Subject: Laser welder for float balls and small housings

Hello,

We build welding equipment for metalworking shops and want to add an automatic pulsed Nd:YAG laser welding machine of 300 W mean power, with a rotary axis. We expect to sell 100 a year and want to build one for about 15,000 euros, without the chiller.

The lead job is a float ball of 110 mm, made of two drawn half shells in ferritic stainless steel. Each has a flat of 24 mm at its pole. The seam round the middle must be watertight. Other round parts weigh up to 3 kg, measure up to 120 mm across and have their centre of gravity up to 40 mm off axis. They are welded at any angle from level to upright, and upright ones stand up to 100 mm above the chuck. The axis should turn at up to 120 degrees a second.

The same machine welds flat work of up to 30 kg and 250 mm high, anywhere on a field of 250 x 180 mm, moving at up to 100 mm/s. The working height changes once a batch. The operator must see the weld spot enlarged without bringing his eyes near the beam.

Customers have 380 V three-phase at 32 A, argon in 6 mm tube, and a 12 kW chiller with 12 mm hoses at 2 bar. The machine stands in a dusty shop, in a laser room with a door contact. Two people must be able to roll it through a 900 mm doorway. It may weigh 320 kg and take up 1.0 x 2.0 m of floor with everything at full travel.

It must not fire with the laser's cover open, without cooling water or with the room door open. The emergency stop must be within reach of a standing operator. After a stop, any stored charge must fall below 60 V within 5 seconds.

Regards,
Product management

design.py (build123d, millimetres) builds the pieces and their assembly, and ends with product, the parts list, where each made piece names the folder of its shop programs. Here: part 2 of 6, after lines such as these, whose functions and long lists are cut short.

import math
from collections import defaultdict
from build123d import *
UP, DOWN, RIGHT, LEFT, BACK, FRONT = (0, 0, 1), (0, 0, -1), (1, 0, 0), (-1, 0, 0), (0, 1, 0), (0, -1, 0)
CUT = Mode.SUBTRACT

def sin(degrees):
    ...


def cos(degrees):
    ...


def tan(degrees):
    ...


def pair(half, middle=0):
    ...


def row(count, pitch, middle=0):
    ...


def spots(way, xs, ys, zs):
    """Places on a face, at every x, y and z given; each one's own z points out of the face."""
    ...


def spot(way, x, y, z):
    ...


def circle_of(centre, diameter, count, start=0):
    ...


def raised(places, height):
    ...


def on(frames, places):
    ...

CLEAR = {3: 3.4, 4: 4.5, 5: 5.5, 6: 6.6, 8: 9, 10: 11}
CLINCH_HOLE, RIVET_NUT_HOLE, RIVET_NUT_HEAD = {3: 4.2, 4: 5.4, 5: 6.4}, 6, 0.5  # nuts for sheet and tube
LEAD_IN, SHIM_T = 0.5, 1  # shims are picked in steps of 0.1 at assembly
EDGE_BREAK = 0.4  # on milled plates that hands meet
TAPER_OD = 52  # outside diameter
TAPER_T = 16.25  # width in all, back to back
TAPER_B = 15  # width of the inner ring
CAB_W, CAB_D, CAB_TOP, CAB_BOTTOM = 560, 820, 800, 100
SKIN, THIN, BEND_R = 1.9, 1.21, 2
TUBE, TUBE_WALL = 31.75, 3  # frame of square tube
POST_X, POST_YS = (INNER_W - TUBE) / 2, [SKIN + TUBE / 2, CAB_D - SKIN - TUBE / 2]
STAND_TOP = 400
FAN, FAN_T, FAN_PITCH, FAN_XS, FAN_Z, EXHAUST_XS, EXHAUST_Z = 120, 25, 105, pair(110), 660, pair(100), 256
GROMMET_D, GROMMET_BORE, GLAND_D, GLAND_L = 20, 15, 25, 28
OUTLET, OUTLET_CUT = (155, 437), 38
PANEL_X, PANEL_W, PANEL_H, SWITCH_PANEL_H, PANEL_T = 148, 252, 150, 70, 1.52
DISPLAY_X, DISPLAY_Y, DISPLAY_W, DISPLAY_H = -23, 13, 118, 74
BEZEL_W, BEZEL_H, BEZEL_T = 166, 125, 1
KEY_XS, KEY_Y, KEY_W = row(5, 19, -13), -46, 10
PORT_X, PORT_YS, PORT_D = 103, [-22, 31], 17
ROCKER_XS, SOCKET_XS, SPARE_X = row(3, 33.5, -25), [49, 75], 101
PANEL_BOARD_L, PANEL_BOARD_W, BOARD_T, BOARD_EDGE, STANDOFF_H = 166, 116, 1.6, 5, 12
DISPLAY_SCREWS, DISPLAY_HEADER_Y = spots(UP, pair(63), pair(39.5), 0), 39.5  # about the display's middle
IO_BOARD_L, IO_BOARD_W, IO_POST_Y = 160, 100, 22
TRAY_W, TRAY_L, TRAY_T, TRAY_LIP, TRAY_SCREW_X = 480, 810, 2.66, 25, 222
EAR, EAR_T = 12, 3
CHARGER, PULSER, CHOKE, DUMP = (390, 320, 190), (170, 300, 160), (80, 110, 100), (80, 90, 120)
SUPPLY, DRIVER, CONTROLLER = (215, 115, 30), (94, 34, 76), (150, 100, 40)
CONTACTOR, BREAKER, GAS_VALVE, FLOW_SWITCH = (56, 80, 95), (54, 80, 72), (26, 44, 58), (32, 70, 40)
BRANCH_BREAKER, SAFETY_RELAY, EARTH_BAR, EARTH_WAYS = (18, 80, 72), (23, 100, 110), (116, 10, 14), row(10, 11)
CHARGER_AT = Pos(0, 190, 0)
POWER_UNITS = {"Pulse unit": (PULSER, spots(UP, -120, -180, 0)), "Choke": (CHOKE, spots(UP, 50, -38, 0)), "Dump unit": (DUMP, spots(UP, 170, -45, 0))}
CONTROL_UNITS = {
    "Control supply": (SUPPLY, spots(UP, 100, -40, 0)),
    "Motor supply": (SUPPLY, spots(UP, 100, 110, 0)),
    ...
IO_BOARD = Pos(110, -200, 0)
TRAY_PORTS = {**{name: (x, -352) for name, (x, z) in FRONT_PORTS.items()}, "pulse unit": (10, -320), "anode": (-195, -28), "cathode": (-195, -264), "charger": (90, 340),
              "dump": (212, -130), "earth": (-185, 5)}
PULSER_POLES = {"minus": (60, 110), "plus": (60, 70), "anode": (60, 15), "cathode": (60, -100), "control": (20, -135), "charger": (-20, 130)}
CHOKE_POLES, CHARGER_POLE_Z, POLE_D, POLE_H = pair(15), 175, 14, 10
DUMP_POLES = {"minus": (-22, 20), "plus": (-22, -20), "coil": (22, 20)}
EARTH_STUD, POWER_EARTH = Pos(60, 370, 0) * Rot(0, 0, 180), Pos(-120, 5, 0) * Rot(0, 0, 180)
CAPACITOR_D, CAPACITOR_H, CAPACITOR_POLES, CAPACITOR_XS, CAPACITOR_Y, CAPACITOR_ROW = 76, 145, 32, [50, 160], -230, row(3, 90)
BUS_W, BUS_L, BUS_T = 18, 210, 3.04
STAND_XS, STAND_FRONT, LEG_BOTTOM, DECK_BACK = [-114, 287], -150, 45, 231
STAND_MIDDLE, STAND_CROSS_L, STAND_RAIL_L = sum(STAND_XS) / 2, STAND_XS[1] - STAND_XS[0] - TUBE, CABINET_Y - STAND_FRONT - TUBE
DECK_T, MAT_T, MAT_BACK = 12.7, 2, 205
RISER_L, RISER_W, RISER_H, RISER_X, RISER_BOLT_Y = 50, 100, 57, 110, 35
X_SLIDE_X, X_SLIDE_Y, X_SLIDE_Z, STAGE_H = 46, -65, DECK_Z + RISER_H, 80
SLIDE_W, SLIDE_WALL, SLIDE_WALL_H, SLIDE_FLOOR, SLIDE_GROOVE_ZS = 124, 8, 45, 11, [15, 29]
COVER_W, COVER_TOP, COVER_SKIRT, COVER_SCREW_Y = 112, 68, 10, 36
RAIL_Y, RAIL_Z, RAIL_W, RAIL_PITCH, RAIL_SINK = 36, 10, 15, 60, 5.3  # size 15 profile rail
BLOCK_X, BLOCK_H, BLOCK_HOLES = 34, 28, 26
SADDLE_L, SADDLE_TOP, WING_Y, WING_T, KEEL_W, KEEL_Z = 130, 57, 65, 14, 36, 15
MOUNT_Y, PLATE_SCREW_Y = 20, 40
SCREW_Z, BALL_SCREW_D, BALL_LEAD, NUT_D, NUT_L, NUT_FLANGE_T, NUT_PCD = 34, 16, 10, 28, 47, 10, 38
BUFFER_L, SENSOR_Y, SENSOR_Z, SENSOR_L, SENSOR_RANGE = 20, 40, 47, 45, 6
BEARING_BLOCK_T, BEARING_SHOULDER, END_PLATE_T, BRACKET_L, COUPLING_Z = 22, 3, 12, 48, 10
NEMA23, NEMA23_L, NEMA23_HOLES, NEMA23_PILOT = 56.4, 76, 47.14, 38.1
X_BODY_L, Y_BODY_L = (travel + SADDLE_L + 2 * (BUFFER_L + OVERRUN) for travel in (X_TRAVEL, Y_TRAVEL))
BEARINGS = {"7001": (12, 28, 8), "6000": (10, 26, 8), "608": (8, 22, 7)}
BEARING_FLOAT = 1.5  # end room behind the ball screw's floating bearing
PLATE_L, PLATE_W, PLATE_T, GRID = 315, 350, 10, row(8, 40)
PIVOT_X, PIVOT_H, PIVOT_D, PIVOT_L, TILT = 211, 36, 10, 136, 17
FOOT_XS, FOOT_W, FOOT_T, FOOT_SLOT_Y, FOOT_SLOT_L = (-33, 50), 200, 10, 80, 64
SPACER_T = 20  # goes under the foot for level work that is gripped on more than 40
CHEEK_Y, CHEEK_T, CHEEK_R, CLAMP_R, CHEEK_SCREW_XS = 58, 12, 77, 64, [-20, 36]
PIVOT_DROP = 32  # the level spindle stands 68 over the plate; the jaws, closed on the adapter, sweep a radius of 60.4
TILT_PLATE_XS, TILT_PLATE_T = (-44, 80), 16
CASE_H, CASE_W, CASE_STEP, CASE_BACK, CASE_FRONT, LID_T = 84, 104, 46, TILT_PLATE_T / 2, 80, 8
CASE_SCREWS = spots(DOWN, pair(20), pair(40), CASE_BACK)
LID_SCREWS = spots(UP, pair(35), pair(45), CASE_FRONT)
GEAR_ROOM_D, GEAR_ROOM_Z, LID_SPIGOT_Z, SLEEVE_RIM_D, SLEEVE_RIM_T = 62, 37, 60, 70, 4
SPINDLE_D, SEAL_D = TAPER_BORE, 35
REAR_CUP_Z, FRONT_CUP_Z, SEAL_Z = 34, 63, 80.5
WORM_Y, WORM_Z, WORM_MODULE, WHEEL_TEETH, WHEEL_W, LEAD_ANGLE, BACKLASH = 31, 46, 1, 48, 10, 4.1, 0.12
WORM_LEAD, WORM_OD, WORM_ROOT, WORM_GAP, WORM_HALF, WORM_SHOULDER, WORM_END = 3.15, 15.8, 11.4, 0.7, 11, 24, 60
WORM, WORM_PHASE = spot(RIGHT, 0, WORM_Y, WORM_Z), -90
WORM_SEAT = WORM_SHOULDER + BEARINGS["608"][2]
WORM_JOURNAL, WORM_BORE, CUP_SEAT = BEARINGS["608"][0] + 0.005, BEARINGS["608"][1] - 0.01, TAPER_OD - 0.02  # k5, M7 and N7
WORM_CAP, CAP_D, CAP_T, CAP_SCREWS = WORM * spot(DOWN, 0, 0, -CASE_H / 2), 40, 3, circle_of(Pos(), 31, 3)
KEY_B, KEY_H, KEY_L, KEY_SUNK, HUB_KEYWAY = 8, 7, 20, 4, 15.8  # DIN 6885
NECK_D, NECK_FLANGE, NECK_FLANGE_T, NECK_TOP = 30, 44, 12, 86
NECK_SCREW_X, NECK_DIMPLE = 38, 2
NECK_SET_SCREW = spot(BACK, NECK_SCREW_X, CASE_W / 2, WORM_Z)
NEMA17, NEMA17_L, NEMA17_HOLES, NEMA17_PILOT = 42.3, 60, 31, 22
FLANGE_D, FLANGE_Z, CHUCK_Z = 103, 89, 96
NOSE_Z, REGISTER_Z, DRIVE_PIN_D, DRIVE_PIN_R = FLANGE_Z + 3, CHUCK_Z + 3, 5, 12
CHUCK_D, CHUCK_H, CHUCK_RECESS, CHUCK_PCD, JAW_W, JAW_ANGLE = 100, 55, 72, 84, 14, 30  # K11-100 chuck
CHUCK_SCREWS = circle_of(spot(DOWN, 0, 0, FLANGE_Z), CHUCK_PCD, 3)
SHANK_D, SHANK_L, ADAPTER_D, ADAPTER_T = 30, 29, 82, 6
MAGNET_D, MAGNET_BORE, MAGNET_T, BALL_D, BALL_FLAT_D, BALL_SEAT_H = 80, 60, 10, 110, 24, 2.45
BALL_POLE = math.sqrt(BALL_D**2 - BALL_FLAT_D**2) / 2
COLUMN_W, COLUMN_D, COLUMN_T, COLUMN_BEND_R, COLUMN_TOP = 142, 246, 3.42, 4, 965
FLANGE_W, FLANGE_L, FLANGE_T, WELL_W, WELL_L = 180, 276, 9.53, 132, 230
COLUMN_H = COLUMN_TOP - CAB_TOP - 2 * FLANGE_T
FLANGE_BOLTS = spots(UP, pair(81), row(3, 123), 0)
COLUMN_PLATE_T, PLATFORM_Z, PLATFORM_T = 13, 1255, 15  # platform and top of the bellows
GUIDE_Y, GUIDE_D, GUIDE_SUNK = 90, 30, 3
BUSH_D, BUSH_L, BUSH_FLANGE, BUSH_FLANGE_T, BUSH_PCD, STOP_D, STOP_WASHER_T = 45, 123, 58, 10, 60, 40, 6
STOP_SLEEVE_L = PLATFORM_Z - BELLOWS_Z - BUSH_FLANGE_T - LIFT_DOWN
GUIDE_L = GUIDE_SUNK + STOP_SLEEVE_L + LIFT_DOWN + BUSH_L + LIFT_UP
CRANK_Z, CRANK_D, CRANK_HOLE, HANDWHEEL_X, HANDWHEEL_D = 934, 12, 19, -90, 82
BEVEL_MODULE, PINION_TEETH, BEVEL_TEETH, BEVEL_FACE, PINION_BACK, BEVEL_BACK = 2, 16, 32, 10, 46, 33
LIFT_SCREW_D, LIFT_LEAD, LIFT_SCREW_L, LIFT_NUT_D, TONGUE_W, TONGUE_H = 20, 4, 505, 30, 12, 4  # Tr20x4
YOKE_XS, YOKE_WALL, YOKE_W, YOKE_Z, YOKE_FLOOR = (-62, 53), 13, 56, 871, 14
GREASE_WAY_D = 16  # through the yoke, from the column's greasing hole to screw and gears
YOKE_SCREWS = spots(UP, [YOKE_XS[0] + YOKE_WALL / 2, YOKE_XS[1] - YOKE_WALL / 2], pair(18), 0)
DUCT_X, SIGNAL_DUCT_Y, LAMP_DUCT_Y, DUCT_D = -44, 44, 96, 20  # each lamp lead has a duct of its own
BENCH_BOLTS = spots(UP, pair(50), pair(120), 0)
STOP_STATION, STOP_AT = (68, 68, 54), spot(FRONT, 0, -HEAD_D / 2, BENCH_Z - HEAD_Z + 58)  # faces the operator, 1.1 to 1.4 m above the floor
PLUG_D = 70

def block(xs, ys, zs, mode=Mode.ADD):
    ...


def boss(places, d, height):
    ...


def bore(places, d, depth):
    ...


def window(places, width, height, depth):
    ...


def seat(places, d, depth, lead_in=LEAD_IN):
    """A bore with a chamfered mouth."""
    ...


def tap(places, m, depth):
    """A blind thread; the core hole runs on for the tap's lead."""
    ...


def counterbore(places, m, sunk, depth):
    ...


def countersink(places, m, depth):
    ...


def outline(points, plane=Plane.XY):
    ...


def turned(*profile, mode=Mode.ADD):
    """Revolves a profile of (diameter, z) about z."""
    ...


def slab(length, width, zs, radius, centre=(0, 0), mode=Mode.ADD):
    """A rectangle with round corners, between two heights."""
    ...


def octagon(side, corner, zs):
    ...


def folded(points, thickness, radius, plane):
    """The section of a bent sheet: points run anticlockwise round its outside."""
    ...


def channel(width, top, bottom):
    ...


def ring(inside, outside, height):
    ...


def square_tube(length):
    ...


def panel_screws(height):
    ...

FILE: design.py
def make_service_socket():
    with BuildPart() as socket:
        slab(46, 46, (0, 3), 3)
        block(pair(OUTLET_CUT / 2), pair(OUTLET_CUT / 2), (-20, 0))
        block(pair(OUTLET_CUT / 2 + 0.5), pair(5), (-SKIN - 2, -SKIN))
        slab(34, 34, (-8, 3), 3, mode=CUT)
        window(circle_of(Pos(0, 0, -8), 16, 3, 90), 7, 2, 8)
    return socket.part


def make_mains_plug():
    """IEC 60309, 32 A, five poles; the cord enters at the origin."""
    with BuildPart() as plug:
        turned((0, 0), (34, 0), (38, 24), (54, 34), (PLUG_D, 40), (PLUG_D, 105), (57.3, 105), (57.3, 150), (50, 150), (50, 105), (0, 105))
        boss(circle_of(Pos(0, 0, 105), 30.3, 5), 6, 42)
    return plug.part


def make_pedal_base():
    with BuildPart() as base:
        slab(76, 100, (0, 14), 6, (0, -50))
        block(pair(65), (-120, 0), (0, 2))
        extrude(folded(channel(130, 100, 0), 2, 20, Plane.XZ), 120, dir=FRONT)  # guard
    return base.part


def make_pedal_tread():
    # The switch's own hinge and spring hold the tread
    with BuildPart() as tread:
        extrude(outline([(-98, 14), (-4, 14), (-4, 34), (-20, 34), (-98, 19)], Plane.YZ), 40, both=True)
        fillet(tread.edges().filter_by(Axis.Z), 6)
    return tread.part


def make_key_switch():
    with BuildPart() as switch:
        turned((0, 14), (24, 14), (29, 10), (29, 0), (22, 0), (22, -12), (20, -12), (20, -44), (0, -44))
        window(Pos(0, 0, 14), 9, 2, 10)
    return switch.part


def make_reset_button():
    with BuildPart() as button:
        turned((0, 9), (23, 9), (23, 11), (29, 10), (29, 0), (22, 0), (22, -12), (20, -12), (20, -44), (0, -44))
    return button.part


# ---------------------------------------------------------------- Console

def board_holes(length, width):
    return spots(UP, pair(length / 2 - BOARD_EDGE), pair(width / 2 - BOARD_EDGE), 0)


IO_BOARD_HOLES = board_holes(IO_BOARD_L, IO_BOARD_W) + spots(UP, 0, pair(IO_POST_Y), 0)
PANEL_BOARD_HOLES = board_holes(PANEL_BOARD_L, PANEL_BOARD_W) + [Pos(0, BOARD_EDGE - PANEL_BOARD_W / 2)]
DISPLAY_HOLES = on(Pos(0, DISPLAY_Y), DISPLAY_SCREWS)


def display_openings(top):
    window(Pos(DISPLAY_X, DISPLAY_Y, top), DISPLAY_W, DISPLAY_H, top)
    window(spots(UP, KEY_XS, KEY_Y, top), KEY_W + 1, KEY_W + 1, top)


def make_control_panel():
    with BuildPart() as panel:
        slab(PANEL_W, PANEL_H, (0, PANEL_T), 2)
        display_openings(PANEL_T)
        bore(spots(UP, PORT_X, PORT_YS, PANEL_T), PORT_D, PANEL_T)
        bore(raised(panel_screws(PANEL_H), PANEL_T), CLEAR[3], PANEL_T)
        bore(on(Pos(DISPLAY_X, 0, PANEL_T), PANEL_BOARD_HOLES), 4.2, PANEL_T)  # clinch stand-offs
    return panel.part


def make_bezel():
    with BuildPart() as bezel:
        slab(BEZEL_W, BEZEL_H, (0, BEZEL_T), 2, (DISPLAY_X, 1))
        display_openings(BEZEL_T)
    return bezel.part


def make_switch_panel():
    with BuildPart() as panel:
        slab(PANEL_W, SWITCH_PANEL_H, (0, PANEL_T), 2)
        window(spots(UP, ROCKER_XS, 0, PANEL_T), 19.2, 22, PANEL_T)  # rocker switch cut-out
        bore(spots(UP, SOCKET_XS, 0, PANEL_T), 12.2, PANEL_T)  # GX12 sockets
        bore(Pos(SPARE_X, 0, PANEL_T), 11, PANEL_T)
        bore(raised(panel_screws(SWITCH_PANEL_H), PANEL_T), CLEAR[3], PANEL_T)
    return panel.part


def circuit_board(length, width, holes):
    with BuildPart() as board:
        block(pair(length / 2), pair(width / 2), (0, BOARD_T))
        bore(raised(holes, BOARD_T), 3.2, BOARD_T)
    return board.part


def make_panel_board():
    return circuit_board(PANEL_BOARD_L, PANEL_BOARD_W, PANEL_BOARD_HOLES + DISPLAY_HOLES)


def make_interface_board():
    return circuit_board(IO_BOARD_L, IO_BOARD_W, IO_BOARD_HOLES)


def make_display():
    with BuildPart() as display:
        block(pair(DISPLAY_W / 2 + 8), pair(DISPLAY_H / 2 + 6), (2.5, STANDOFF_H - PANEL_T - 0.5))
        block(pair(DISPLAY_W / 2 - 1), pair(DISPLAY_H / 2 - 1), (2.5, STANDOFF_H))
        block(pair(5), pair(1.25, DISPLAY_HEADER_Y), (0, 2.5))  # 1 x 4 header, 2.54 pitch
        boss(DISPLAY_SCREWS, 6, 2.5)
        bore(on(Rot(180, 0, 0), DISPLAY_SCREWS), 3, 6)
    return display.part


def make_panel_key():
    with BuildPart() as key:
        block(pair(6), pair(6), (0, 4))
        boss(Pos(), 6, 9)
        slab(KEY_W, KEY_W, (9, STANDOFF_H + 3), 2)
    return key.part


def make_rocker_housing():
    with BuildPart() as housing:
        slab(21, 24, (0, 2), 1)
        block(pair(9.55), pair(10.95), (-12.5, 0))
        block(pair(10.1), pair(4), (-PANEL_T - 2, -PANEL_T))  # catches
        with Locations(spots(UP, pair(4), pair(5.5), -16)):
            Box(0.8, 4.8, 8)
        window(Pos(0, 0, 2), 15, 18, 6)
    return housing.part


def make_rocker():
    with BuildPart() as rocker:
        extrude(outline([(-8.8, -4), (8.8, -4), (8.8, 2.5), (0, 3), (-8.8, 5.5)], Plane.YZ), 7.3, both=True)
    return rocker.part


def make_panel_socket():
    with BuildPart() as socket:
        turned((0, 2), (9.6, 2), (9.6, 9.5), (12, 9.5), (12, 2), (15, 2), (15, 0), (12, 0), (12, -6.5), (7, -6.5), (7, -10), (0, -10))
    return socket.part


def make_motor_plug():
    with BuildPart() as plug:
        turned((0, 9.5), (12, 9.5), (12, 3.5), (15, 3.5), (15, 13), (13, 13), (13, 26), (9, 30), (9, 34), (0, 34))
    return plug.part


def make_monitor():
    with BuildPart() as monitor:
        slab(110, 70, (0, 6), 20, (0, 22))
        block(pair(18), (18, 30), (6, 80))
        with BuildSketch(Plane.XZ), Locations((0, 84)):
            RectangleRounded(176, 138, 4)
        extrude(amount=-20)
        window(spot(FRONT, 0, 0, 88), 142, 102, 3)
        boss(spots(FRONT, row(7, 20), 0, 24), 7, 1.5)
    return monitor.part


def make_monitor_screen():
    with BuildPart() as screen:
        block(pair(71), (1, 3), pair(51, 88))
    return screen.part


def make_pendant():
    with BuildPart() as pendant:
        slab(92, 160, (0, 16), 10)
        chamfer(pendant.edges().group_by(Axis.Z)[-1], 3)
        window(Pos(0, 45, 16), 66, 38, 1)
        with Locations(spots(UP, row(4, 18), row(4, 19, -28), 16)):
            Box(13, 13, 2)
    return pendant.part


# ---------------------------------------------------------------- Trays and electrical units

TRAY_SCREWS = spots(UP, pair(TRAY_SCREW_X), [y - CAB_D / 2 for y in POST_YS], 0)
CAPACITORS = spots(UP, CAPACITOR_XS, [CAPACITOR_Y + y for y in CAPACITOR_ROW], 0)


def ear_holes(size):
    return spots(UP, pair((size[0] + EAR) / 2), pair(size[1] / 2 - 20) if size[1] > 200 else 0, 0)


def tray(units):
    """The origin is the middle of the face that the units stand on."""
    extrude(folded(channel(-TRAY_W, -TRAY_T, TRAY_LIP), TRAY_T, 3, Plane.XZ), TRAY_L / 2, both=True)
    bore(TRAY_SCREWS, CLEAR[4] + 0.5, TRAY_T)
    for size, places in units.values():
        bore(on(places, ear_holes(size)), CLINCH_HOLE[4], TRAY_T)


def make_power_tray():
    with BuildPart() as part:
        tray(POWER_UNITS)
        bore(on(CHARGER_AT, ear_holes(CHARGER)), CLINCH_HOLE[4], TRAY_T)
        bore(POWER_EARTH, CLINCH_HOLE[5], TRAY_T)
        bore(CAPACITORS, CLEAR[8], TRAY_T)
    return part.part


def make_control_tray():
    with BuildPart() as part:
        tray(CONTROL_UNITS)
        bore(on(IO_BOARD, IO_BOARD_HOLES), 4.2, TRAY_T)  # clinch stand-offs
        bore([Pos(*port) for port in TRAY_PORTS.values()], GROMMET_D, TRAY_T)
        bore(EARTH_STUD, CLINCH_HOLE[5], TRAY_T)
    return part.part


def eared_case(size, height=None):
    length, width, full = size
    block(pair(length / 2), pair(width / 2), (0, height or full))
    block(pair(length / 2 + EAR), pair(width / 2 if width > 200 else 10), (0, EAR_T))
    bore(raised(ear_holes(size), EAR_T), CLEAR[4], EAR_T)


def make_capacitor_charger():
    length, width, height = CHARGER
    with BuildPart() as unit:
        eared_case(CHARGER)
        window(spots(UP, row(12, 26), 40, height), 8, 180, 3)
        bore(spots(BACK, EXHAUST_XS, width / 2, height / 2), 116, 6)
        boss(spots(FRONT, pair(CAPACITOR_POLES / 2, CAPACITOR_XS[0]), -width / 2, CHARGER_POLE_Z), POLE_D, POLE_H)
        boss(CHARGER_AT.inverse() * Pos(*TRAY_PORTS["charger"], height), 20, POLE_H)
    return unit.part


def make_pulse_unit():
    length, width, height = PULSER
    with BuildPart() as unit:
        eared_case(PULSER)
        window(spots(LEFT, -length / 2, 0, row(9, 14, height / 2 + 5)), 8, width, 35)  # heat sink
        boss([Pos(*pole, height) for pole in PULSER_POLES.values()], POLE_D, POLE_H)
    return unit.part


def make_choke():
    length, width, height = CHOKE
    with BuildPart() as unit:
        eared_case((length, width / 2, height))
        slab(length - 24, width, (20, height - 20), 16)
        boss(spots(UP, 0, CHOKE_POLES, height), POLE_D, POLE_H)
    return unit.part


def make_dump_unit():
    length, width, height = DUMP
    with BuildPart() as unit:
        eared_case(DUMP)
        window(spots(BACK, row(6, 12), width / 2, height / 2), 6, height - 20, 10)
        boss([Pos(*pole, height) for pole in DUMP_POLES.values()], POLE_D, POLE_H)
    return unit.part


def make_capacitor():
    with BuildPart() as can:
        turned((0, -14), (8, -14), (8, 0), (CAPACITOR_D, 0), (CAPACITOR_D, CAPACITOR_H - 7), (CAPACITOR_D - 4, CAPACITOR_H - 5), (0, CAPACITOR_H - 5))
        poles = spots(UP, pair(CAPACITOR_POLES / 2), 0, CAPACITOR_H)
        boss(raised(poles, -5), 13, 5)
        bore(poles, 5, 10)
    return can.part


def make_bus_bar():
    with BuildPart() as bar:
        slab(BUS_W, BUS_L, (0, BUS_T), 3)
        bore(spots(UP, 0, CAPACITOR_ROW, BUS_T), CLEAR[5], BUS_T)
    return bar.part


def make_earth_tag():
    with BuildPart() as tag:
        add(ring(5.3, 11, 1))
        block((4, 10), pair(2.5), (0, 1))
        boss(spot(RIGHT, 8, 0, 3.3), 6.4, 10)
        bore(spot(RIGHT, 18, 0, 3.3), 4.6, 8)
    return tag.part


def make_earth_bar():
    with BuildPart() as bar:
        eared_case(EARTH_BAR)
        bore(spots(UP, EARTH_WAYS, 0, EARTH_BAR[2]), 5.5, 8)
        boss(spots(FRONT, EARTH_WAYS, -EARTH_BAR[1] / 2, 10), 7, 4)
    return bar.part


def make_supply():
    length, width, height = SUPPLY
    with BuildPart() as unit:
        eared_case(SUPPLY)
        window(Pos(8 - length / 2, 0, height), 16, width - 6, 12)
        boss(spots(UP, 8 - length / 2, row(9, 9.5), height - 12), 6, 2)
        window(spots(UP, row(12, 12, 15), 0, height), 4, width - 30, 1)
    return unit.part


def make_stepper_driver():
    length, width, height = DRIVER
    with BuildPart() as unit:
        eared_case(DRIVER, height - 10)
        for x in pair(22):
            block(pair(18, x), pair(5), (height - 10, height))  # plug-in terminals
        window(spots(BACK, row(8, 10), width / 2, height / 2), 5, height - 16, 8)
    return unit.part


def make_motion_controller():
    length, width, height = CONTROLLER
    with BuildPart() as unit:
        eared_case(CONTROLLER)
        window(spots(UP, 0, pair(width / 2 - 7), height), length, 14, 16)
        bore(spots(UP, row(12, 11), pair(width / 2 - 7), height - 16), 5, 3)
    return unit.part


def make_switchgear(size, handle):
    length, width, height = size
    with BuildPart() as unit:
        eared_case(size)
        window(spots(UP, 0, pair(width / 2 - 9), height), length, 18, 20)
        bore(spots(UP, row(length // 18, 17), pair(width / 2 - 9), height - 20), 8, 5)
        block(pair(handle / 2), pair(4), (height, height + 7))
    return unit.part


def make_gas_valve():
    with BuildPart() as valve:
        eared_case(GAS_VALVE, 24)
        boss(Pos(0, 0, 24), GAS_VALVE[0] - 2, GAS_VALVE[2] - 24)
        boss(spot(BACK, 0, -GAS_VALVE[1] / 2 - 12, 14), 12, GAS_VALVE[1] + 24)
    return valve.part


def make_flow_switch():
    with BuildPart() as switch:
        eared_case(FLOW_SWITCH)
        boss(spot(BACK, 0, -FLOW_SWITCH[1] / 2 - 16, 22), 14, FLOW_SWITCH[1] + 32)
        bore(spot(BACK, 0, FLOW_SWITCH[1] / 2 + 16, 22), 10, FLOW_SWITCH[1] + 32)
    return switch.part


# ---------------------------------------------------------------- Table stand

RISERS = spots(UP, pair(RISER_X, X_SLIDE_X - STAND_MIDDLE), X_SLIDE_Y, 0)
RISER_BOLTS = spots(DOWN, 0, pair(RISER_BOLT_Y), 0)


def make_stand_rail():
    with BuildPart() as rail:
        square_tube(STAND_RAIL_L)
    return rail.part


def make_stand_leg():
    with BuildPart() as leg:
        square_tube(STAND_TOP - LEG_BOTTOM)
    return leg.part


def make_stand_tie():
    with BuildPart() as tie:
        square_tube(STAND_CROSS_L)
    return tie.part


def make_deck():
    with BuildPart() as deck:
        block(pair(STAND_CROSS_L / 2), (STAND_FRONT, DECK_BACK), (0, DECK_T))
        bore(on(RISERS, RISER_BOLTS), CLEAR[8], DECK_T)
    return deck.part


def make_mat():
    with BuildPart() as mat:
        block(pair(STAND_CROSS_L / 2 - 0.5), (STAND_FRONT, MAT_BACK), (0, MAT_T))
        window(raised(RISERS, MAT_T), RISER_L + 2, RISER_W + 2, MAT_T)
    return mat.part


def make_riser():
    with BuildPart() as riser:
        block(pair(RISER_L / 2), pair(RISER_W / 2), (0, RISER_H))
        tap(RISER_BOLTS, 8, 17)
        tap(spots(UP, 0, pair(MOUNT_Y), RISER_H), 5, 13)
    return riser.part


def make_tube_cap():
    with BuildPart() as cap:
        slab(TUBE, TUBE, (0, 3), TUBE_WALL)
        slab(TUBE - 2 * TUBE_WALL, TUBE - 2 * TUBE_WALL, (-12, 0), 2)
        for z in (-9, -5):  # ribs that grip the tube
            slab(TUBE - 2 * TUBE_WALL + 0.08, TUBE - 2 * TUBE_WALL + 0.08, (z, z + 2), 2)
        slab(21, 21, (-12, 0), 1, mode=CUT)
    return cap.part


def make_stop_station():
    with BuildPart() as box:
        eared_case(STOP_STATION)
        chamfer(box.edges().group_by(Axis.Z)[-1], 3)
    return box.part


def make_stop_button():
    with BuildPart() as button:
        turned((0, 0), (29, 0), (29, 11), (22, 11), (22, 20), (40, 22), (40, 33), (30, 39), (0, 39))
    return button.part


# ---------------------------------------------------------------- Slides

WALL_Y = (SLIDE_W - SLIDE_WALL) / 2
BLOCKS = spots(UP, pair(BLOCK_X), pair(RAIL_Y), RAIL_Z)
BLOCK_THREADS = spots(UP, pair(BLOCK_HOLES / 2), pair(BLOCK_HOLES / 2), BLOCK_H)
BLOCK_SCREW_GRIP = 12
NUT_FACE = spot(RIGHT, SADDLE_L / 2, 0, SCREW_Z)
MOTOR_SCREWS = spots(UP, pair(NEMA23_HOLES / 2), pair(NEMA23_HOLES / 2), 0)


def end_screws(way, x):
    return spots(way, x, pair(48), SLIDE_FLOOR / 2) + spots(way, x, pair(WALL_Y), SLIDE_WALL_H - 6)


def rail_holes(length):
    return row(int((length - 22) // RAIL_PITCH) + 1, RAIL_PITCH)


def cover_screws(length):
    return spots(UP, [-(length + BEARING_BLOCK_T) / 2, (length + END_PLATE_T) / 2], pair(COVER_SCREW_Y), COVER_TOP)


def slide_section():
    with BuildSketch() as section:
        Rectangle(SLIDE_W, SLIDE_WALL_H, align=(Align.CENTER, Align.MIN))
        with Locations((0, SLIDE_FLOOR)):
            Rectangle(SLIDE_W - 2 * SLIDE_WALL, SLIDE_WALL_H, align=(Align.CENTER, Align.MIN), mode=CUT)
        with Locations([(y, z) for y in pair(SLIDE_W / 2) for z in SLIDE_GROOVE_ZS]):
            Rectangle(6, 5, mode=CUT)
    return section.face()


def slide_body(length, mount):
    with BuildPart() as body:
        extrude(Plane.YZ * slide_section(), length / 2, both=True)
        window(spots(UP, 0, pair(RAIL_Y), SLIDE_FLOOR), length, RAIL_W + 0.1, SLIDE_FLOOR - RAIL_Z)  # rail seats
        bore(spots(UP, rail_holes(length), pair(RAIL_Y), RAIL_Z), 4, RAIL_Z)
        counterbore(spots(UP, pair(mount), pair(MOUNT_Y), SLIDE_FLOOR), 5, SLIDE_FLOOR / 2, SLIDE_FLOOR)
        tap(end_screws(LEFT, -length / 2) + end_screws(RIGHT, length / 2), 4, 10)
    return body.part


def make_x_body():
    return slide_body(X_BODY_L, RISER_X)


def make_y_body():
    return slide_body(Y_BODY_L, WING_Y)


def slide_cover(length):
    with BuildPart() as cover:
        start = Plane.YZ.offset(-length / 2 - BEARING_BLOCK_T)
        extrude(folded(channel(COVER_W, COVER_TOP, COVER_TOP - COVER_SKIRT), THIN, BEND_R, start), length + BEARING_BLOCK_T + END_PLATE_T, dir=RIGHT)
        bore(cover_screws(length), CLEAR[3], THIN)
    return cover.part


def make_x_cover():
    return slide_cover(X_BODY_L)


def make_y_cover():
    return slide_cover(Y_BODY_L)


def slide_end(outward, inward, thickness):
    """What both ends of a slide share; the face against the body is x = 0."""
    half, top, far = SLIDE_W / 2, COVER_TOP - THIN, outward[0] * thickness
    extrude(outline([(-half, 0), (half, 0), (half, 47), (46, top), (-46, top), (-half, 47)], Plane.YZ), thickness, dir=outward)
    bore(end_screws(outward, far), CLEAR[4], thickness)
    bore(spot(outward, far, SENSOR_Y, SENSOR_Z), 8.5, thickness)  # M8 limit switch
    bore(spot(inward, 0, -SENSOR_Y, SENSOR_Z), 4, thickness)  # buffer
    tap(spots(UP, far / 2, pair(COVER_SCREW_Y), top), 3, 8)


def make_bearing_block():
    face = spot(LEFT, -BEARING_BLOCK_T, 0, SCREW_Z)
    with BuildPart() as end:
        slide_end(LEFT, RIGHT, BEARING_BLOCK_T)
        seat(face, BEARINGS["7001"][1], BEARING_BLOCK_T - BEARING_SHOULDER)
        bore(face, 24, BEARING_BLOCK_T)
        tap(on(face, MOTOR_SCREWS), 5, 14)
    return end.part


def make_end_plate():
    with BuildPart() as end:
        slide_end(RIGHT, LEFT, END_PLATE_T)
        seat(spot(LEFT, 0, 0, SCREW_Z), BEARINGS["6000"][1], BEARINGS["6000"][2] + BEARING_FLOAT)
    return end.part


def make_motor_bracket():
    face = Pos(0, 0, BRACKET_L)
    with BuildPart() as bracket:
        slab(58, 58, (0, BRACKET_L), 4)
        boss(Pos(0, 0, -2), BEARINGS["7001"][1] - 0.05, 2)  # pilot; it clamps the outer rings through a shim
        bore(face, 24, BRACKET_L + 2)
        seat(face, NEMA23_PILOT + 0.05, BRACKET_L - 5)  # NEMA 23 face
        bore(on(face, MOTOR_SCREWS), CLEAR[5], BRACKET_L)
        bore(spots(RIGHT, 29, 8, pair(10, COUPLING_Z + 15)), 12, 29)  # reach to the coupling's clamp screws
    return bracket.part


def make_saddle():
    pad = RAIL_Z + BLOCK_H
    with BuildPart() as saddle:
        ends = pair(SADDLE_L / 2)
        block(ends, pair(KEEL_W / 2), (KEEL_Z, pad))
        block(ends, pair(SLIDE_W / 2 - SLIDE_WALL - 1), (pad, SADDLE_TOP))
        block(ends, pair(WING_Y), (SLIDE_WALL_H + 2, SADDLE_TOP))
        for y in pair(WING_Y):
            block(ends, pair(WING_T / 2, y), (SLIDE_WALL_H + 2, STAGE_H))
        counterbore(raised(on(BLOCKS, BLOCK_THREADS), SADDLE_TOP - pad), 4, SADDLE_TOP - pad - BLOCK_SCREW_GRIP, SADDLE_TOP - pad)
        tap(spots(UP, pair(MOUNT_Y) + pair(PLATE_SCREW_Y), pair(WING_Y), STAGE_H), 5, 13)
        bore(NUT_FACE, 20, SADDLE_L)
        seat(NUT_FACE, NUT_D + 0.05, NUT_L + 1)
        tap(circle_of(NUT_FACE, NUT_PCD, 4, 45), 5, 12)
    return saddle.part


def rail_section(play):
    half, waist = RAIL_W / 2 + play, 5.5 + play
    side = [(half, 0), (half, 7), (waist, 8.7), (waist, 10.2), (half, 12), (half, RAIL_W + play)]
    return outline(side + [(-y, z) for y, z in reversed(side)], Plane.YZ)


def make_rail(body_length):
    with BuildPart() as rail:
        extrude(rail_section(0), body_length / 2 - 5, both=True)
        holes = spots(UP, rail_holes(body_length), 0, RAIL_W)
        bore(holes, CLEAR[4], RAIL_W)
        bore(holes, 7.5, RAIL_SINK)
    return rail.part


def make_rail_block():
    with BuildPart() as carriage:
        block(pair(19.7), pair(17), (4.3, BLOCK_H))
        block(pair(30.7), pair(16.5), (4.3, BLOCK_H - 1.2))  # end caps with wipers
        extrude(rail_section(0.05), 31, both=True, mode=CUT)
        bore(BLOCK_THREADS, 4, 5)
    return carriage.part


def make_ball_screw(body_length):
    """The shoulder for the fixed bearings is at z = 0."""
    thread = body_length + BEARING_SHOULDER
    with BuildPart() as screw:
        turned((0, -41), (10, -41), (10, -26), (12, -26), (12, 0), (BALL_SCREW_D, 0), (BALL_SCREW_D, thread), (10, thread), (10, thread + 7.5), (9, thread + 8), (0, thread + 8))
    return screw.part


def make_ball_nut():
    with BuildPart() as nut:
        turned((BALL_SCREW_D, -NUT_L), (NUT_D, -NUT_L), (NUT_D, 0), (48, 0), (48, NUT_FLANGE_T), (BALL_SCREW_D, NUT_FLANGE_T))
        block(pair(20), pair(24), (-NUT_L, NUT_FLANGE_T), Mode.INTERSECT)
        bore(circle_of(Pos(0, 0, NUT_FLANGE_T), NUT_PCD, 4, 45), CLEAR[5], NUT_FLANGE_T)
    return nut.part


def make_slide_motor():
    """The mounting face is z = 0, the shaft points to -z."""
    with BuildPart() as motor:
        slab(NEMA23, NEMA23, (0, NEMA23_L), 4)
        window(spots(UP, pair(NEMA23 / 2), pair(NEMA23 / 2), NEMA23_L), 19, 19, NEMA23_L - 5)
        boss(Pos(0, 0, -1.6), NEMA23_PILOT, 1.6)
        bore(raised(MOTOR_SCREWS, 5), 5.2, 5)
        bore(spot(DOWN, 0, 0, -1.6), 8.1, 61.7)
    return motor.part


def make_motor_shaft(d, out, inside):
    with BuildPart() as shaft:
        boss(Pos(0, 0, -out), d, out + inside)
        block((d / 2 - 0.5, d), pair(d), (-out, 15 - out), CUT)
    return shaft.part


def make_buffer():
    with BuildPart() as buffer:
        turned((0, -10), (4, -10), (4, 0), (15, 0), (15, BUFFER_L - 1), (13, BUFFER_L), (0, BUFFER_L))
    return buffer.part


def make_limit_switch():
    with BuildPart() as switch:
        turned((0, 0), (8, 0), (8, SENSOR_L), (5, SENSOR_L + 3), (0, SENSOR_L + 3))
    return switch.part


PLATE_SCREWS = spots(UP, pair(WING_Y), pair(PLATE_SCREW_Y), 0)


def make_work_plate():
    with BuildPart() as plate:
        slab(PLATE_L, PLATE_W, (-PLATE_T, 0), 2)
        chamfer(plate.edges().filter_by(Plane.XY), EDGE_BREAK)
        bore(spots(UP, GRID, GRID, 0), 6, PLATE_T)
        countersink(PLATE_SCREWS, 5, PLATE_T)
    return plate.part


# ---------------------------------------------------------------- Tilt bracket

CHEEK_SCREWS = spots(DOWN, CHEEK_SCREW_XS, pair(CHEEK_Y + CHEEK_T / 2), 0)
SPACER_SCREWS = spots(RIGHT, FOOT_XS[1], pair(20), SPACER_T / 2)


def foot_plate(thickness):
    middle = sum(FOOT_XS) / 2
    with BuildPart() as plate:
        slab(FOOT_XS[1] - FOOT_XS[0], FOOT_W, (0, thickness), 2, (middle, 0))
        with BuildSketch(), Locations([(middle, y) for y in pair(FOOT_SLOT_Y) + pair(FOOT_SLOT_Y + 12)]):
            SlotOverall(FOOT_SLOT_L, CLEAR[6])
        extrude(amount=thickness, mode=CUT)
    return plate.part


def make_foot():
    with BuildPart() as foot:
        add(foot_plate(FOOT_T))
        counterbore(CHEEK_SCREWS, 6, 6.5, FOOT_T)
    return foot.part


def make_foot_spacer():
    """Its edge keeps the two long screws that replace the foot's own when it is used."""
    with BuildPart() as spacer:
        add(foot_plate(SPACER_T))
        bore(SPACER_SCREWS, CLEAR[6], 28)  # clear of their plain shanks
        tap(SPACER_SCREWS, 6, 42)
    return spacer.part


def make_cheek():
    """The pivot is the origin; the ends of the curved slot stop the tilt at 0 and 90 degrees."""
    bottom = FOOT_T - PIVOT_H
    with BuildPart() as cheek:
        with BuildSketch() as side:
            with BuildLine():
                Polyline((0, CHEEK_R), (FOOT_XS[0], CHEEK_R), (FOOT_XS[0], bottom), (CHEEK_R, bottom), (CHEEK_R, 0))
                CenterArc((0, 0), CHEEK_R, 0, 90)
            make_face()
            fillet([side.vertices().sort_by_distance(corner)[0] for corner in ((FOOT_XS[0], CHEEK_R), (CHEEK_R, bottom))], 8)
            SlotArc(Edge.make_circle(CLAMP_R, start_angle=0, end_angle=90), 8.4, mode=CUT)
        extrude(amount=CHEEK_T / 2, both=True)
        bore(Pos(0, 0, CHEEK_T / 2), PIVOT_D + 0.03, CHEEK_T)
        tap(spots(FRONT, CHEEK_SCREW_XS, bottom, 0), 6, 15)
    return cheek.part


def tilt_plate_edges(x):
    return [spot(FRONT, x, -CHEEK_Y, 0), spot(BACK, x, CHEEK_Y, 0)]

def make_tilt_plate():
    with BuildPart() as plate:
        block(TILT_PLATE_XS, pair(CHEEK_Y), pair(TILT_PLATE_T / 2))
        fillet(plate.edges().filter_by(Axis.Z).group_by(Axis.X)[-1], 16)
        counterbore(raised(CASE_SCREWS, TILT_PLATE_T), 6, 6.5, TILT_PLATE_T)
        bore(spots(UP, 62, pair(30), CASE_BACK), 9, TILT_PLATE_T)
        bore(tilt_plate_edges(-PIVOT_DROP)[0], PIVOT_D + 0.02, 2 * CHEEK_Y)
        bore(tilt_plate_edges(-PIVOT_DROP), PIVOT_D + 0.2, 3)  # lead-in
        bore(spot(LEFT, TILT_PLATE_XS[0], 0, 0), 5, -PIVOT_DROP - TILT_PLATE_XS[0])
        tap(tilt_plate_edges(CLAMP_R - PIVOT_DROP), 8, 19)
    return plate.part


# ---------------------------------------------------------------- Rotary unit

NECK_SCREWS = spots(DOWN, pair(NEMA17_HOLES / 2), pair(NEMA17_HOLES / 2), 0)
LOCK_NUT_Z, SPINDLE_END = REAR_CUP_Z - TAPER_T, CASE_BACK + 1.5
HUB_ZS, HUB_SCREW_Z = (REAR_CUP_Z - WORM_Z, FRONT_CUP_Z + TAPER_T - TAPER_B - WORM_Z), 10
HUB_D, ABUTMENT_D, ABUTMENT_L, WHEEL_OD = 40, 31, 4, 51  # 30205: shoulder 31 at most, with room for the cage
JOURNAL_D, JOURNAL_ZS = SPINDLE_D + 0.01, (LOCK_NUT_Z + 2, FRONT_CUP_Z + TAPER_T)  # k5


def make_gear_housing():
    with BuildPart() as housing:
        block(pair(CASE_H / 2), pair(CASE_W / 2), (CASE_BACK, CASE_FRONT))
        block((0, CASE_STEP), (-16, CASE_W / 2), (CASE_BACK, CASE_FRONT))
        seat(Pos(0, 0, CASE_FRONT), GEAR_ROOM_D, CASE_FRONT - CASE_BACK)
        bore(spot(DOWN, 0, 0, CASE_BACK), SLEEVE_RIM_D + 2, SLEEVE_RIM_T)
        seat(WORM * Pos(0, 0, CASE_STEP), WORM_BORE, CASE_STEP + CASE_H / 2)
        tap(on(WORM_CAP, CAP_SCREWS), 3, 8)
        bore(NECK_SET_SCREW, 5, CASE_W / 2 - WORM_Y)
        tap(CASE_SCREWS, 6, 13)
        tap(LID_SCREWS, 5, 10)
    return housing.part


def make_bearing_cover():
    top, spigot = CASE_FRONT + LID_T, GEAR_ROOM_D - 0.04
    with BuildPart() as cover:
        slab(CASE_H, CASE_W, (CASE_FRONT, top), 2)
        boss(Pos(0, 0, LID_SPIGOT_Z), spigot, CASE_FRONT - LID_SPIGOT_Z)
        seat(Pos(0, 0, top), CUP_SEAT, top - FRONT_CUP_Z)
        bore(Pos(0, 0, top), TAPER_OD - 7, top - LID_SPIGOT_Z)
        bore(raised(LID_SCREWS, LID_T), CLEAR[5], LID_T)
    return cover.part


def make_bearing_sleeve():
    """Carries the rear cup; the bearings' preload draws its rim against the housing."""
    spigot, rim = GEAR_ROOM_D - 0.04, CASE_BACK + SLEEVE_RIM_T
    with BuildPart() as sleeve:
        turned((TAPER_OD - 7, CASE_BACK + 0.5), (SLEEVE_RIM_D, CASE_BACK + 0.5), (SLEEVE_RIM_D, rim), (spigot, rim), (spigot, GEAR_ROOM_Z - LEAD_IN),
               (spigot - 1, GEAR_ROOM_Z), (TAPER_OD - 7, GEAR_ROOM_Z))
        seat(spot(DOWN, 0, 0, CASE_BACK + 0.5), CUP_SEAT, REAR_CUP_Z - CASE_BACK - 0.5)
    return sleeve.part


def make_back_plate():
    """Comes off with the chuck, by one screw that is reached through the chuck's bore."""
    register = CHUCK_RECESS - 0.03
    with BuildPart() as plate:
        turned((10.5, FLANGE_Z), (FLANGE_D, FLANGE_Z), (FLANGE_D, CHUCK_Z - 1), (FLANGE_D - 2, CHUCK_Z), (register, CHUCK_Z),
               (register, REGISTER_Z - LEAD_IN), (register - 1, REGISTER_Z), (10.5, REGISTER_Z))
        seat(spot(DOWN, 0, 0, FLANGE_Z), SEAL_D + 0.04, NOSE_Z - FLANGE_Z)
        bore(Pos(0, DRIVE_PIN_R, REGISTER_Z), DRIVE_PIN_D + 0.1, REGISTER_Z - NOSE_Z)
        countersink(CHUCK_SCREWS, 8, CHUCK_Z - FLANGE_Z)
    return plate.part


def spindle_blank(journal=JOURNAL_D):
    start, shoulder = JOURNAL_ZS
    with BuildPart() as blank:
        turned((0, SPINDLE_END), (SPINDLE_D - 2, SPINDLE_END), (SPINDLE_D, SPINDLE_END + 1), (SPINDLE_D, LOCK_NUT_Z - 1),  # M25x1.5
               (22.6, LOCK_NUT_Z - 1), (22.6, start), (journal - 0.6, start), (journal, start + 1), (journal, shoulder),
               (SEAL_D - 2, shoulder), (SEAL_D, shoulder + 2), (SEAL_D, NOSE_Z - LEAD_IN), (SEAL_D - 1, NOSE_Z), (0, NOSE_Z))
    return blank.part


def make_spindle():
    with BuildPart() as spindle:
        add(spindle_blank())
        tap(Pos(0, 0, NOSE_Z), 10, 16)
        bore(Pos(0, DRIVE_PIN_R, NOSE_Z), DRIVE_PIN_D - 0.03, 10)
        with BuildSketch(Plane.YZ.offset(SPINDLE_D / 2 - KEY_SUNK)), Locations((0, WORM_Z)):
            SlotOverall(KEY_L, KEY_B, rotation=90)
        extrude(amount=KEY_H, mode=CUT)
    return spindle.part


def make_wheel_key():
    with BuildPart() as key:
        with BuildSketch():
            SlotOverall(KEY_L, KEY_B)
        extrude(amount=KEY_H)
    return key.part


def flank(teeth, pitch_r, thinning, r):
    """Half the angle that a 20 degree involute tooth takes at radius r."""
    def involute(radius):
        angle = math.acos(min(1, pitch_r * cos(20) / radius))
        return math.tan(angle) - angle
    return math.degrees(math.pi / 2 / teeth - thinning / 2 / pitch_r + involute(pitch_r) - involute(r))


def make_worm_wheel():
    """Throated, so that its flanks wrap the worm. The hub lies against the front cone and clears the rear one: the lock nut sets the preload."""
    pitch_r, hob_r = WHEEL_TEETH * WORM_MODULE / cos(LEAD_ANGLE) / 2, WORM_OD / 2 + WORM_MODULE
    fit, (back, front), half = SPINDLE_D + 0.03, HUB_ZS, WHEEL_W / 2
    radii = [pitch_r + k * WORM_MODULE for k in (-1.25, 0, 1.5)]
    angles = [180 / WHEEL_TEETH - flank(WHEEL_TEETH, pitch_r, BACKLASH, r) for r in radii]
    near, far = ([(r * cos(a), side * r * sin(a)) for r, a in zip(radii, angles)] for side in (-1, 1))
    with BuildLine() as gap:
        ThreePointArc(*near)
        Line(near[2], far[2])
        ThreePointArc(*far[::-1])
        Line(far[0], near[0])
    stations = [Rot(0, 0, math.degrees(z * tan(LEAD_ANGLE) / pitch_r)) * Pos(hob_r - math.sqrt(hob_r**2 - z**2), 0, z) for z in row(5, (WHEEL_W + 1) / 4)]
    cutter = Solid.make_loft([station * gap.wire() for station in stations])
    with BuildPart() as wheel:
        turned((fit + 1, back), (ABUTMENT_D, back), (ABUTMENT_D, back + ABUTMENT_L), (HUB_D, back + ABUTMENT_L), (HUB_D, -half), (WHEEL_OD, -half),
               (WHEEL_OD, half), (HUB_D, half), (HUB_D, front - ABUTMENT_L), (ABUTMENT_D, front - ABUTMENT_L), (ABUTMENT_D, front),
               (fit + 1, front), (fit, front - LEAD_IN), (fit, back + LEAD_IN))
        Torus(WORM_Y, WORM_Y - pitch_r - WORM_MODULE, mode=CUT)
        with PolarLocations(0, WHEEL_TEETH, 180 / WHEEL_TEETH):
            add(cutter, mode=CUT)
        block((0, HUB_KEYWAY), pair(KEY_B / 2), HUB_ZS, CUT)
        bore(spot(BACK, 0, HUB_D / 2, HUB_SCREW_Z), 5, HUB_D / 2)
    return wheel.part


def worm_blank(journal=WORM_JOURNAL):
    with BuildPart() as blank:
        turned((0, -WORM_SEAT), (journal - 1, -WORM_SEAT), (journal, LEAD_IN - WORM_SEAT), (journal, -WORM_SHOULDER), (11, -WORM_SHOULDER), (11, -WORM_HALF),
               (WORM_OD, -WORM_HALF), (WORM_OD, WORM_HALF), (11, WORM_HALF), (11, WORM_SHOULDER), (journal, WORM_SHOULDER),
               (journal, WORM_END - LEAD_IN), (journal - 1, WORM_END), (0, WORM_END))
    return blank.part


def make_worm():
    root, rim = WORM_ROOT / 2, WORM_OD / 2 + 0.2
    wide = WORM_GAP / 2 + (rim - root) * tan(20)
    groove = outline([(root, -WORM_GAP / 2), (rim, -wide), (rim, wide), (root, WORM_GAP / 2)], Plane.XZ)
    one_turn = Solid.sweep(groove, Wire([Edge.make_helix(WORM_LEAD, WORM_LEAD, root)]), is_frenet=True)
    with BuildPart() as worm:
        add(worm_blank())
        for k in range(-4, 4):
            add(Pos(0, 0, k * WORM_LEAD) * one_turn, mode=CUT)
    return worm.part


def make_worm_cap():
    """Its spigot bears through a shim on the outer ring of the worm's lower bearing."""
    length, spigot = CASE_H / 2 - WORM_SEAT - SHIM_T, BEARINGS["608"][1] - 0.06
    with BuildPart() as cap:
        turned((0, CAP_T), (CAP_D - 1, CAP_T), (CAP_D, CAP_T - LEAD_IN), (CAP_D, 0), (spigot, 0), (spigot, LEAD_IN - length), (spigot - 1, -length),
               (18, -length), (18, 1.5 - length), (0, 1.5 - length))
        bore(raised(CAP_SCREWS, CAP_T), CLEAR[3], CAP_T)
    return cap.part


def make_motor_neck():
    spigot, under = BEARINGS["608"][1] - 0.04, NECK_TOP - NECK_FLANGE_T
    with BuildPart() as neck:
        turned((0, WORM_SEAT), (spigot - 1, WORM_SEAT), (spigot, WORM_SEAT + LEAD_IN), (spigot, CASE_STEP), (NECK_D, CASE_STEP), (NECK_D, under), (0, under))
        slab(NECK_FLANGE, NECK_FLANGE, (under, NECK_TOP), 4)
        bore(Pos(0, 0, NECK_TOP), 11, NECK_TOP - WORM_SEAT)
        bore(spot(DOWN, 0, 0, WORM_SEAT), 18, 1.5)
        seat(Pos(0, 0, NECK_TOP), NEMA17_PILOT + 0.05, NECK_TOP - CASE_STEP - 4)  # NEMA 17 face
        counterbore(on(Pos(0, 0, under), NECK_SCREWS), 3, 4, NECK_FLANGE_T)
        bore(spot(BACK, 0, spigot / 2, NECK_SCREW_X), 5.2, NECK_DIMPLE)  # takes the set screw's end
        bore(spot(BACK, 0, NECK_D / 2, WORM_END - 6), 6.5, NECK_D / 2)  # reach to the coupling's clamp screw
    return neck.part


def make_rotary_motor():
    with BuildPart() as stator:
        octagon(NEMA17, 4.5, (0, 8))
        octagon(NEMA17 - 0.3, 6.5, (8, NEMA17_L - 9))
        boss(Pos(0, 0, -2), NEMA17_PILOT, 2)
        bore(NECK_SCREWS, 3, 4.5)
        bore(spot(DOWN, 0, 0, -2), 5.1, 47.1)
    return stator.part


def make_rotary_motor_cap():
    with BuildPart() as cap:
        octagon(NEMA17, 4.5, (NEMA17_L - 9, NEMA17_L))
        bore(Pos(0, 0, NEMA17_L), 9, 2)
    return cap.part


def make_spindle_seal():
    with BuildPart() as seal:
        turned((TAPER_OD, 0), (TAPER_OD, 7), (SEAL_D + 3, 7), (SEAL_D, 2.5), (SEAL_D, 1.5), (SEAL_D + 4, 0.5), (SEAL_D + 5, 5), (TAPER_OD - 4, 5), (TAPER_OD - 4, 0))
    return seal.part


JAWS = circle_of(Pos(0, 0, CHUCK_H), SHANK_D, 3, JAW_ANGLE)
CHUCK_THREADS = on(Pos(0, 0, -FLANGE_Z), CHUCK_SCREWS)


def make_chuck():
    with BuildPart() as chuck:
        turned((22, 3.5), (CHUCK_RECESS, 3.5), (CHUCK_RECESS, 0), (CHUCK_D, 0), (CHUCK_D, CHUCK_H - 1), (CHUCK_D - 2, CHUCK_H), (22, CHUCK_H))
        window([jaw * Pos(15, 0, 0) for jaw in JAWS], 46, JAW_W, 14)
        pinions = [place * Rot(0, 90, 0) for place in circle_of(Pos(0, 0, 25), CHUCK_D, 3, JAW_ANGLE + 60)]
        bore(pinions, 19, 2.5)
        window(pinions, 8.2, 8.2, 14)
        bore(CHUCK_THREADS, 8, 15)
    return chuck.part


def make_jaw():
    with BuildPart() as jaw:
        extrude(outline([(0, -14), (45, -14), (45, 7), (31, 7), (31, 13), (17, 13), (17, 19), (0, 19)], Plane.XZ), JAW_W / 2, both=True)
        chamfer(jaw.edges().filter_by(Axis.Z).group_by(Axis.X)[0], 5)
    return jaw.part


def make_chuck_key():
    with BuildPart() as key:
        turned((0, 0), (13, 0), (16, 2), (16, 54), (11, 60), (0, 60))
        block(pair(4), pair(4), (60, 74))
        boss(spot(BACK, 0, -42, 15), 8, 100)
    return key.part


def make_ball_adapter():
    """The magnet's edge centres the ball; its pole flat lies on the spigot, which squares the seam."""
    top = SHANK_L + ADAPTER_T
    with BuildPart() as adapter:
        turned((0, 0), (SHANK_D - 2, 0), (SHANK_D, 1), (SHANK_D, SHANK_L), (ADAPTER_D - 1, SHANK_L), (ADAPTER_D, SHANK_L + LEAD_IN), (ADAPTER_D, top),
               (MAGNET_BORE - 0.2, top), (MAGNET_BORE - 0.2, top + BALL_SEAT_H), (0, top + BALL_SEAT_H))
    return adapter.part


def make_ball_half():
    with BuildPart() as shell:
        for wall, mode in ((0, Mode.ADD), (1, CUT)):
            with BuildSketch(Plane.XZ):
                Circle(BALL_D / 2 - wall)
                Rectangle(BALL_D, BALL_POLE - wall, align=Align.MIN, mode=Mode.INTERSECT)
            revolve(axis=Axis.Z, mode=mode)
        turned((BALL_D - 0.6, 0), (BALL_D + 1, 0), (BALL_D + 1, 0.8), mode=CUT)  # the seam
    return shell.part


# ---------------------------------------------------------------- Column and lift

GUIDES = spots(UP, 0, pair(GUIDE_Y), 0)
GUIDE_ENDS = [Pos(), spot(DOWN, 0, 0, -GUIDE_L)]
BUSH_SCREWS = circle_of(Pos(), BUSH_PCD, 4, 45)
DUCTS = spots(UP, DUCT_X, pair(SIGNAL_DUCT_Y) + pair(LAMP_DUCT_Y), 0)
CRANK = spot(LEFT, 0, 0, CRANK_Z)
PINION_SCREW_Z, BEVEL_SCREW_Z, HANDWHEEL_SCREW_Z = PINION_BACK - 5, BEVEL_BACK - 6, 7
FLAT_DEPTH = 1


def make_column_half():
    height = CRANK_Z - CAB_TOP - FLANGE_T
    with BuildPart() as half:
        extrude(folded(channel(COLUMN_W, COLUMN_D / 2, 0), COLUMN_T, COLUMN_BEND_R, Plane.XY), COLUMN_H, dir=UP)
        bore(spot(LEFT, -COLUMN_W / 2, 0, height), CRANK_HOLE, COLUMN_W)  # crank on the left; greasing hole on the right
    return half.part


def column_flange(hole):
    with BuildPart() as flange:
        slab(FLANGE_W, FLANGE_L, (0, FLANGE_T), 2)
        slab(WELL_W, WELL_L, (0, FLANGE_T), 6, mode=CUT)
        bore(raised(FLANGE_BOLTS, FLANGE_T), hole, FLANGE_T)
    return flange.part


def make_foot_flange():
    return column_flange(CLEAR[8])


def make_top_flange():
    return column_flange(6)


def make_hole_plug():
    with BuildPart() as plug:
        turned((0, 1.5), (22, 1.5), (23, 0), (CRANK_HOLE, 0), (CRANK_HOLE, -COLUMN_T), (CRANK_HOLE + 0.8, -COLUMN_T), (CRANK_HOLE - 0.6, -7), (17, -7), (17, 0), (0, 0))
    return plug.part


def make_column_plate():
    with BuildPart() as plate:
        slab(FLANGE_W, FLANGE_L, (-COLUMN_PLATE_T, 0), 2)
        chamfer(plate.edges().filter_by(Plane.XY), EDGE_BREAK)
        counterbore(FLANGE_BOLTS + YOKE_SCREWS, 6, 6.5, COLUMN_PLATE_T)
        seat(GUIDES, BUSH_D + 0.03, COLUMN_PLATE_T)
        bore(on(GUIDES, BUSH_SCREWS), 6, COLUMN_PLATE_T)
        bore(Pos(), LIFT_SCREW_D + 4, COLUMN_PLATE_T)
        seat(DUCTS, DUCT_D, COLUMN_PLATE_T)
        bore(Pos(-PINION_SCREW_Z, 0, 0), 11, COLUMN_PLATE_T)  # reach to the pinion's set screw
    return plate.part


def make_gear_yoke():
    """Hangs under the column plate; its top is z = 0."""
    bottom = YOKE_Z - COLUMN_TOP
    with BuildPart() as yoke:
        block(YOKE_XS, pair(YOKE_W / 2), (bottom, 0))
        block((YOKE_XS[0] + YOKE_WALL, YOKE_XS[1] - YOKE_WALL), pair(YOKE_W / 2), (bottom + YOKE_FLOOR, 0), CUT)
        fillet(yoke.edges().filter_by(Axis.Y).group_by(Axis.Z)[1], 10)
        seat(Pos(0, 0, bottom + YOKE_FLOOR), LIFT_NUT_D + 0.06, YOKE_FLOOR)
        seat(spot(LEFT, YOKE_XS[0], 0, CRANK_Z - COLUMN_TOP), 18, YOKE_WALL)
        bore(spot(RIGHT, YOKE_XS[1], 0, CRANK_Z - COLUMN_TOP), GREASE_WAY_D, YOKE_WALL)
        tap(YOKE_SCREWS, 6, 12)
    return yoke.part


def make_platform():
    with BuildPart() as platform:
        slab(FLANGE_W, FLANGE_L, (-PLATFORM_T, 0), 2)
        chamfer(platform.edges().filter_by(Plane.XY), EDGE_BREAK)
        countersink(GUIDES, 10, PLATFORM_T)
        seat(spots(DOWN, 0, pair(GUIDE_Y), -PLATFORM_T), GUIDE_D + 0.04, GUIDE_SUNK)
        countersink(Pos(), 6, PLATFORM_T)
        with BuildSketch(Plane.XY.offset(-PLATFORM_T)):
            SlotOverall(LIFT_SCREW_D + TONGUE_W, TONGUE_W + 0.1)  # keeps the lift screw from turning
        extrude(amount=TONGUE_H, mode=CUT)
        bore(DUCTS, DUCT_D, PLATFORM_T)
        bore(BENCH_BOLTS, 6, PLATFORM_T)
    return platform.part


def make_stop_sleeve():
    """Ends the way down; it stands between ball bush and platform."""
    with BuildPart() as sleeve:
        add(ring(GUIDE_D + 0.1, STOP_D, STOP_SLEEVE_L))
        chamfer(sleeve.edges().filter_by(GeomType.CIRCLE), LEAD_IN)
        bore(spot(RIGHT, STOP_D / 2, 0, STOP_SLEEVE_L / 2), 5, STOP_D / 2)
    return sleeve.part


def make_stop_washer():
    """Ends the way up; it is screwed to the rod's lower end."""
    with BuildPart() as washer:
        add(ring(10.5, STOP_D, STOP_WASHER_T))
        chamfer(washer.edges().filter_by(GeomType.CIRCLE).group_by(SortBy.RADIUS)[-1], LEAD_IN)
    return washer.part


def make_crank_shaft():
    """z runs outward from the lift screw's axis."""
    journal, start, shoulder, hub = CRANK_D - 0.04, 24, 3.1 - YOKE_XS[0], -HANDWHEEL_X
    end = hub + 22
    with BuildPart() as shaft:
        turned((0, start), (journal - 1, start), (journal, start + LEAD_IN), (journal, shoulder), (17, shoulder), (17, hub), (journal, hub),
               (journal, end - LEAD_IN), (journal - 1, end), (0, end))
        window(spots(RIGHT, CRANK_D / 2, 0, [PINION_SCREW_Z, hub + HANDWHEEL_SCREW_Z]), 8.5, CRANK_D, FLAT_DEPTH)
    return shaft.part


def make_handwheel():
    with BuildPart() as wheel:
        turned((CRANK_D, 0), (28, 0), (30, 13), (HANDWHEEL_D, 13), (HANDWHEEL_D, 33), (HANDWHEEL_D - 26, 33), (HANDWHEEL_D - 34, 24), (CRANK_D, 24))
        fillet(wheel.edges().filter_by(GeomType.CIRCLE).group_by(SortBy.RADIUS)[-1], 4)
        boss(Rot(0, 0, 22) * Pos(-32, 0, 30), 9, 6)
        with Locations(Rot(0, 0, 22) * Pos(-32, 0, 35)):
            Cone(6.5, 8.5, 44, align=(Align.CENTER, Align.CENTER, Align.MIN))
        fillet(wheel.edges().group_by(Axis.Z)[-1], 3)
        bore(spot(RIGHT, 16, 0, HANDWHEEL_SCREW_Z), 5, 16)
    return wheel.part


def bevel_gear(teeth, mate, hole, hub, back, screw_z):
    """A straight bevel gear; the apex of its pitch cone is the origin, its hub lies toward +z."""
    cone = math.degrees(math.atan2(teeth, mate))
    pitch_r, height = BEVEL_MODULE * teeth / 2, BEVEL_MODULE * mate / 2
    inner, back_r = 1 - BEVEL_FACE / math.hypot(pitch_r, height), pitch_r / cos(cone)

    def point(rise, side):
        r = back_r + rise * BEVEL_MODULE
        angle = side * flank(teeth / cos(cone), back_r, 0.2, r)
        out = r * cos(angle) - back_r
        return Vector(pitch_r + out * cos(cone), r * sin(angle), height - out * sin(cone))

    rises = (-1.5, -0.6, -0.2, 0.2, 0.6, 1)
    heel = [point(rise, -1) for rise in rises] + [point(rise, 1) for rise in reversed(rises)]
    tooth = Solid.make_loft([Wire.make_polygon(heel), Wire.make_polygon([p * inner for p in heel])], ruled=True)
    root = point(-1.25, 0)
    toe, rim = root * (inner - 0.01), root * 1.01
    with BuildPart() as gear:
        turned((hole, toe.Z), (2 * toe.X, toe.Z), (2 * rim.X, rim.Z), (2 * rim.X - 2, rim.Z + 3), (hub, rim.Z + 3), (hub, back), (hole, back))
        with PolarLocations(0, teeth):
            add(tooth)
        bore(spot(RIGHT, hub / 2, 0, screw_z), 5, hub / 2)
    return gear.part


def make_bevel_pinion():
    return bevel_gear(PINION_TEETH, BEVEL_TEETH, CRANK_D, 25, PINION_BACK, PINION_SCREW_Z)


def make_bevel_wheel():
    return bevel_gear(BEVEL_TEETH, PINION_TEETH, LIFT_NUT_D, 46, BEVEL_BACK, BEVEL_SCREW_Z)
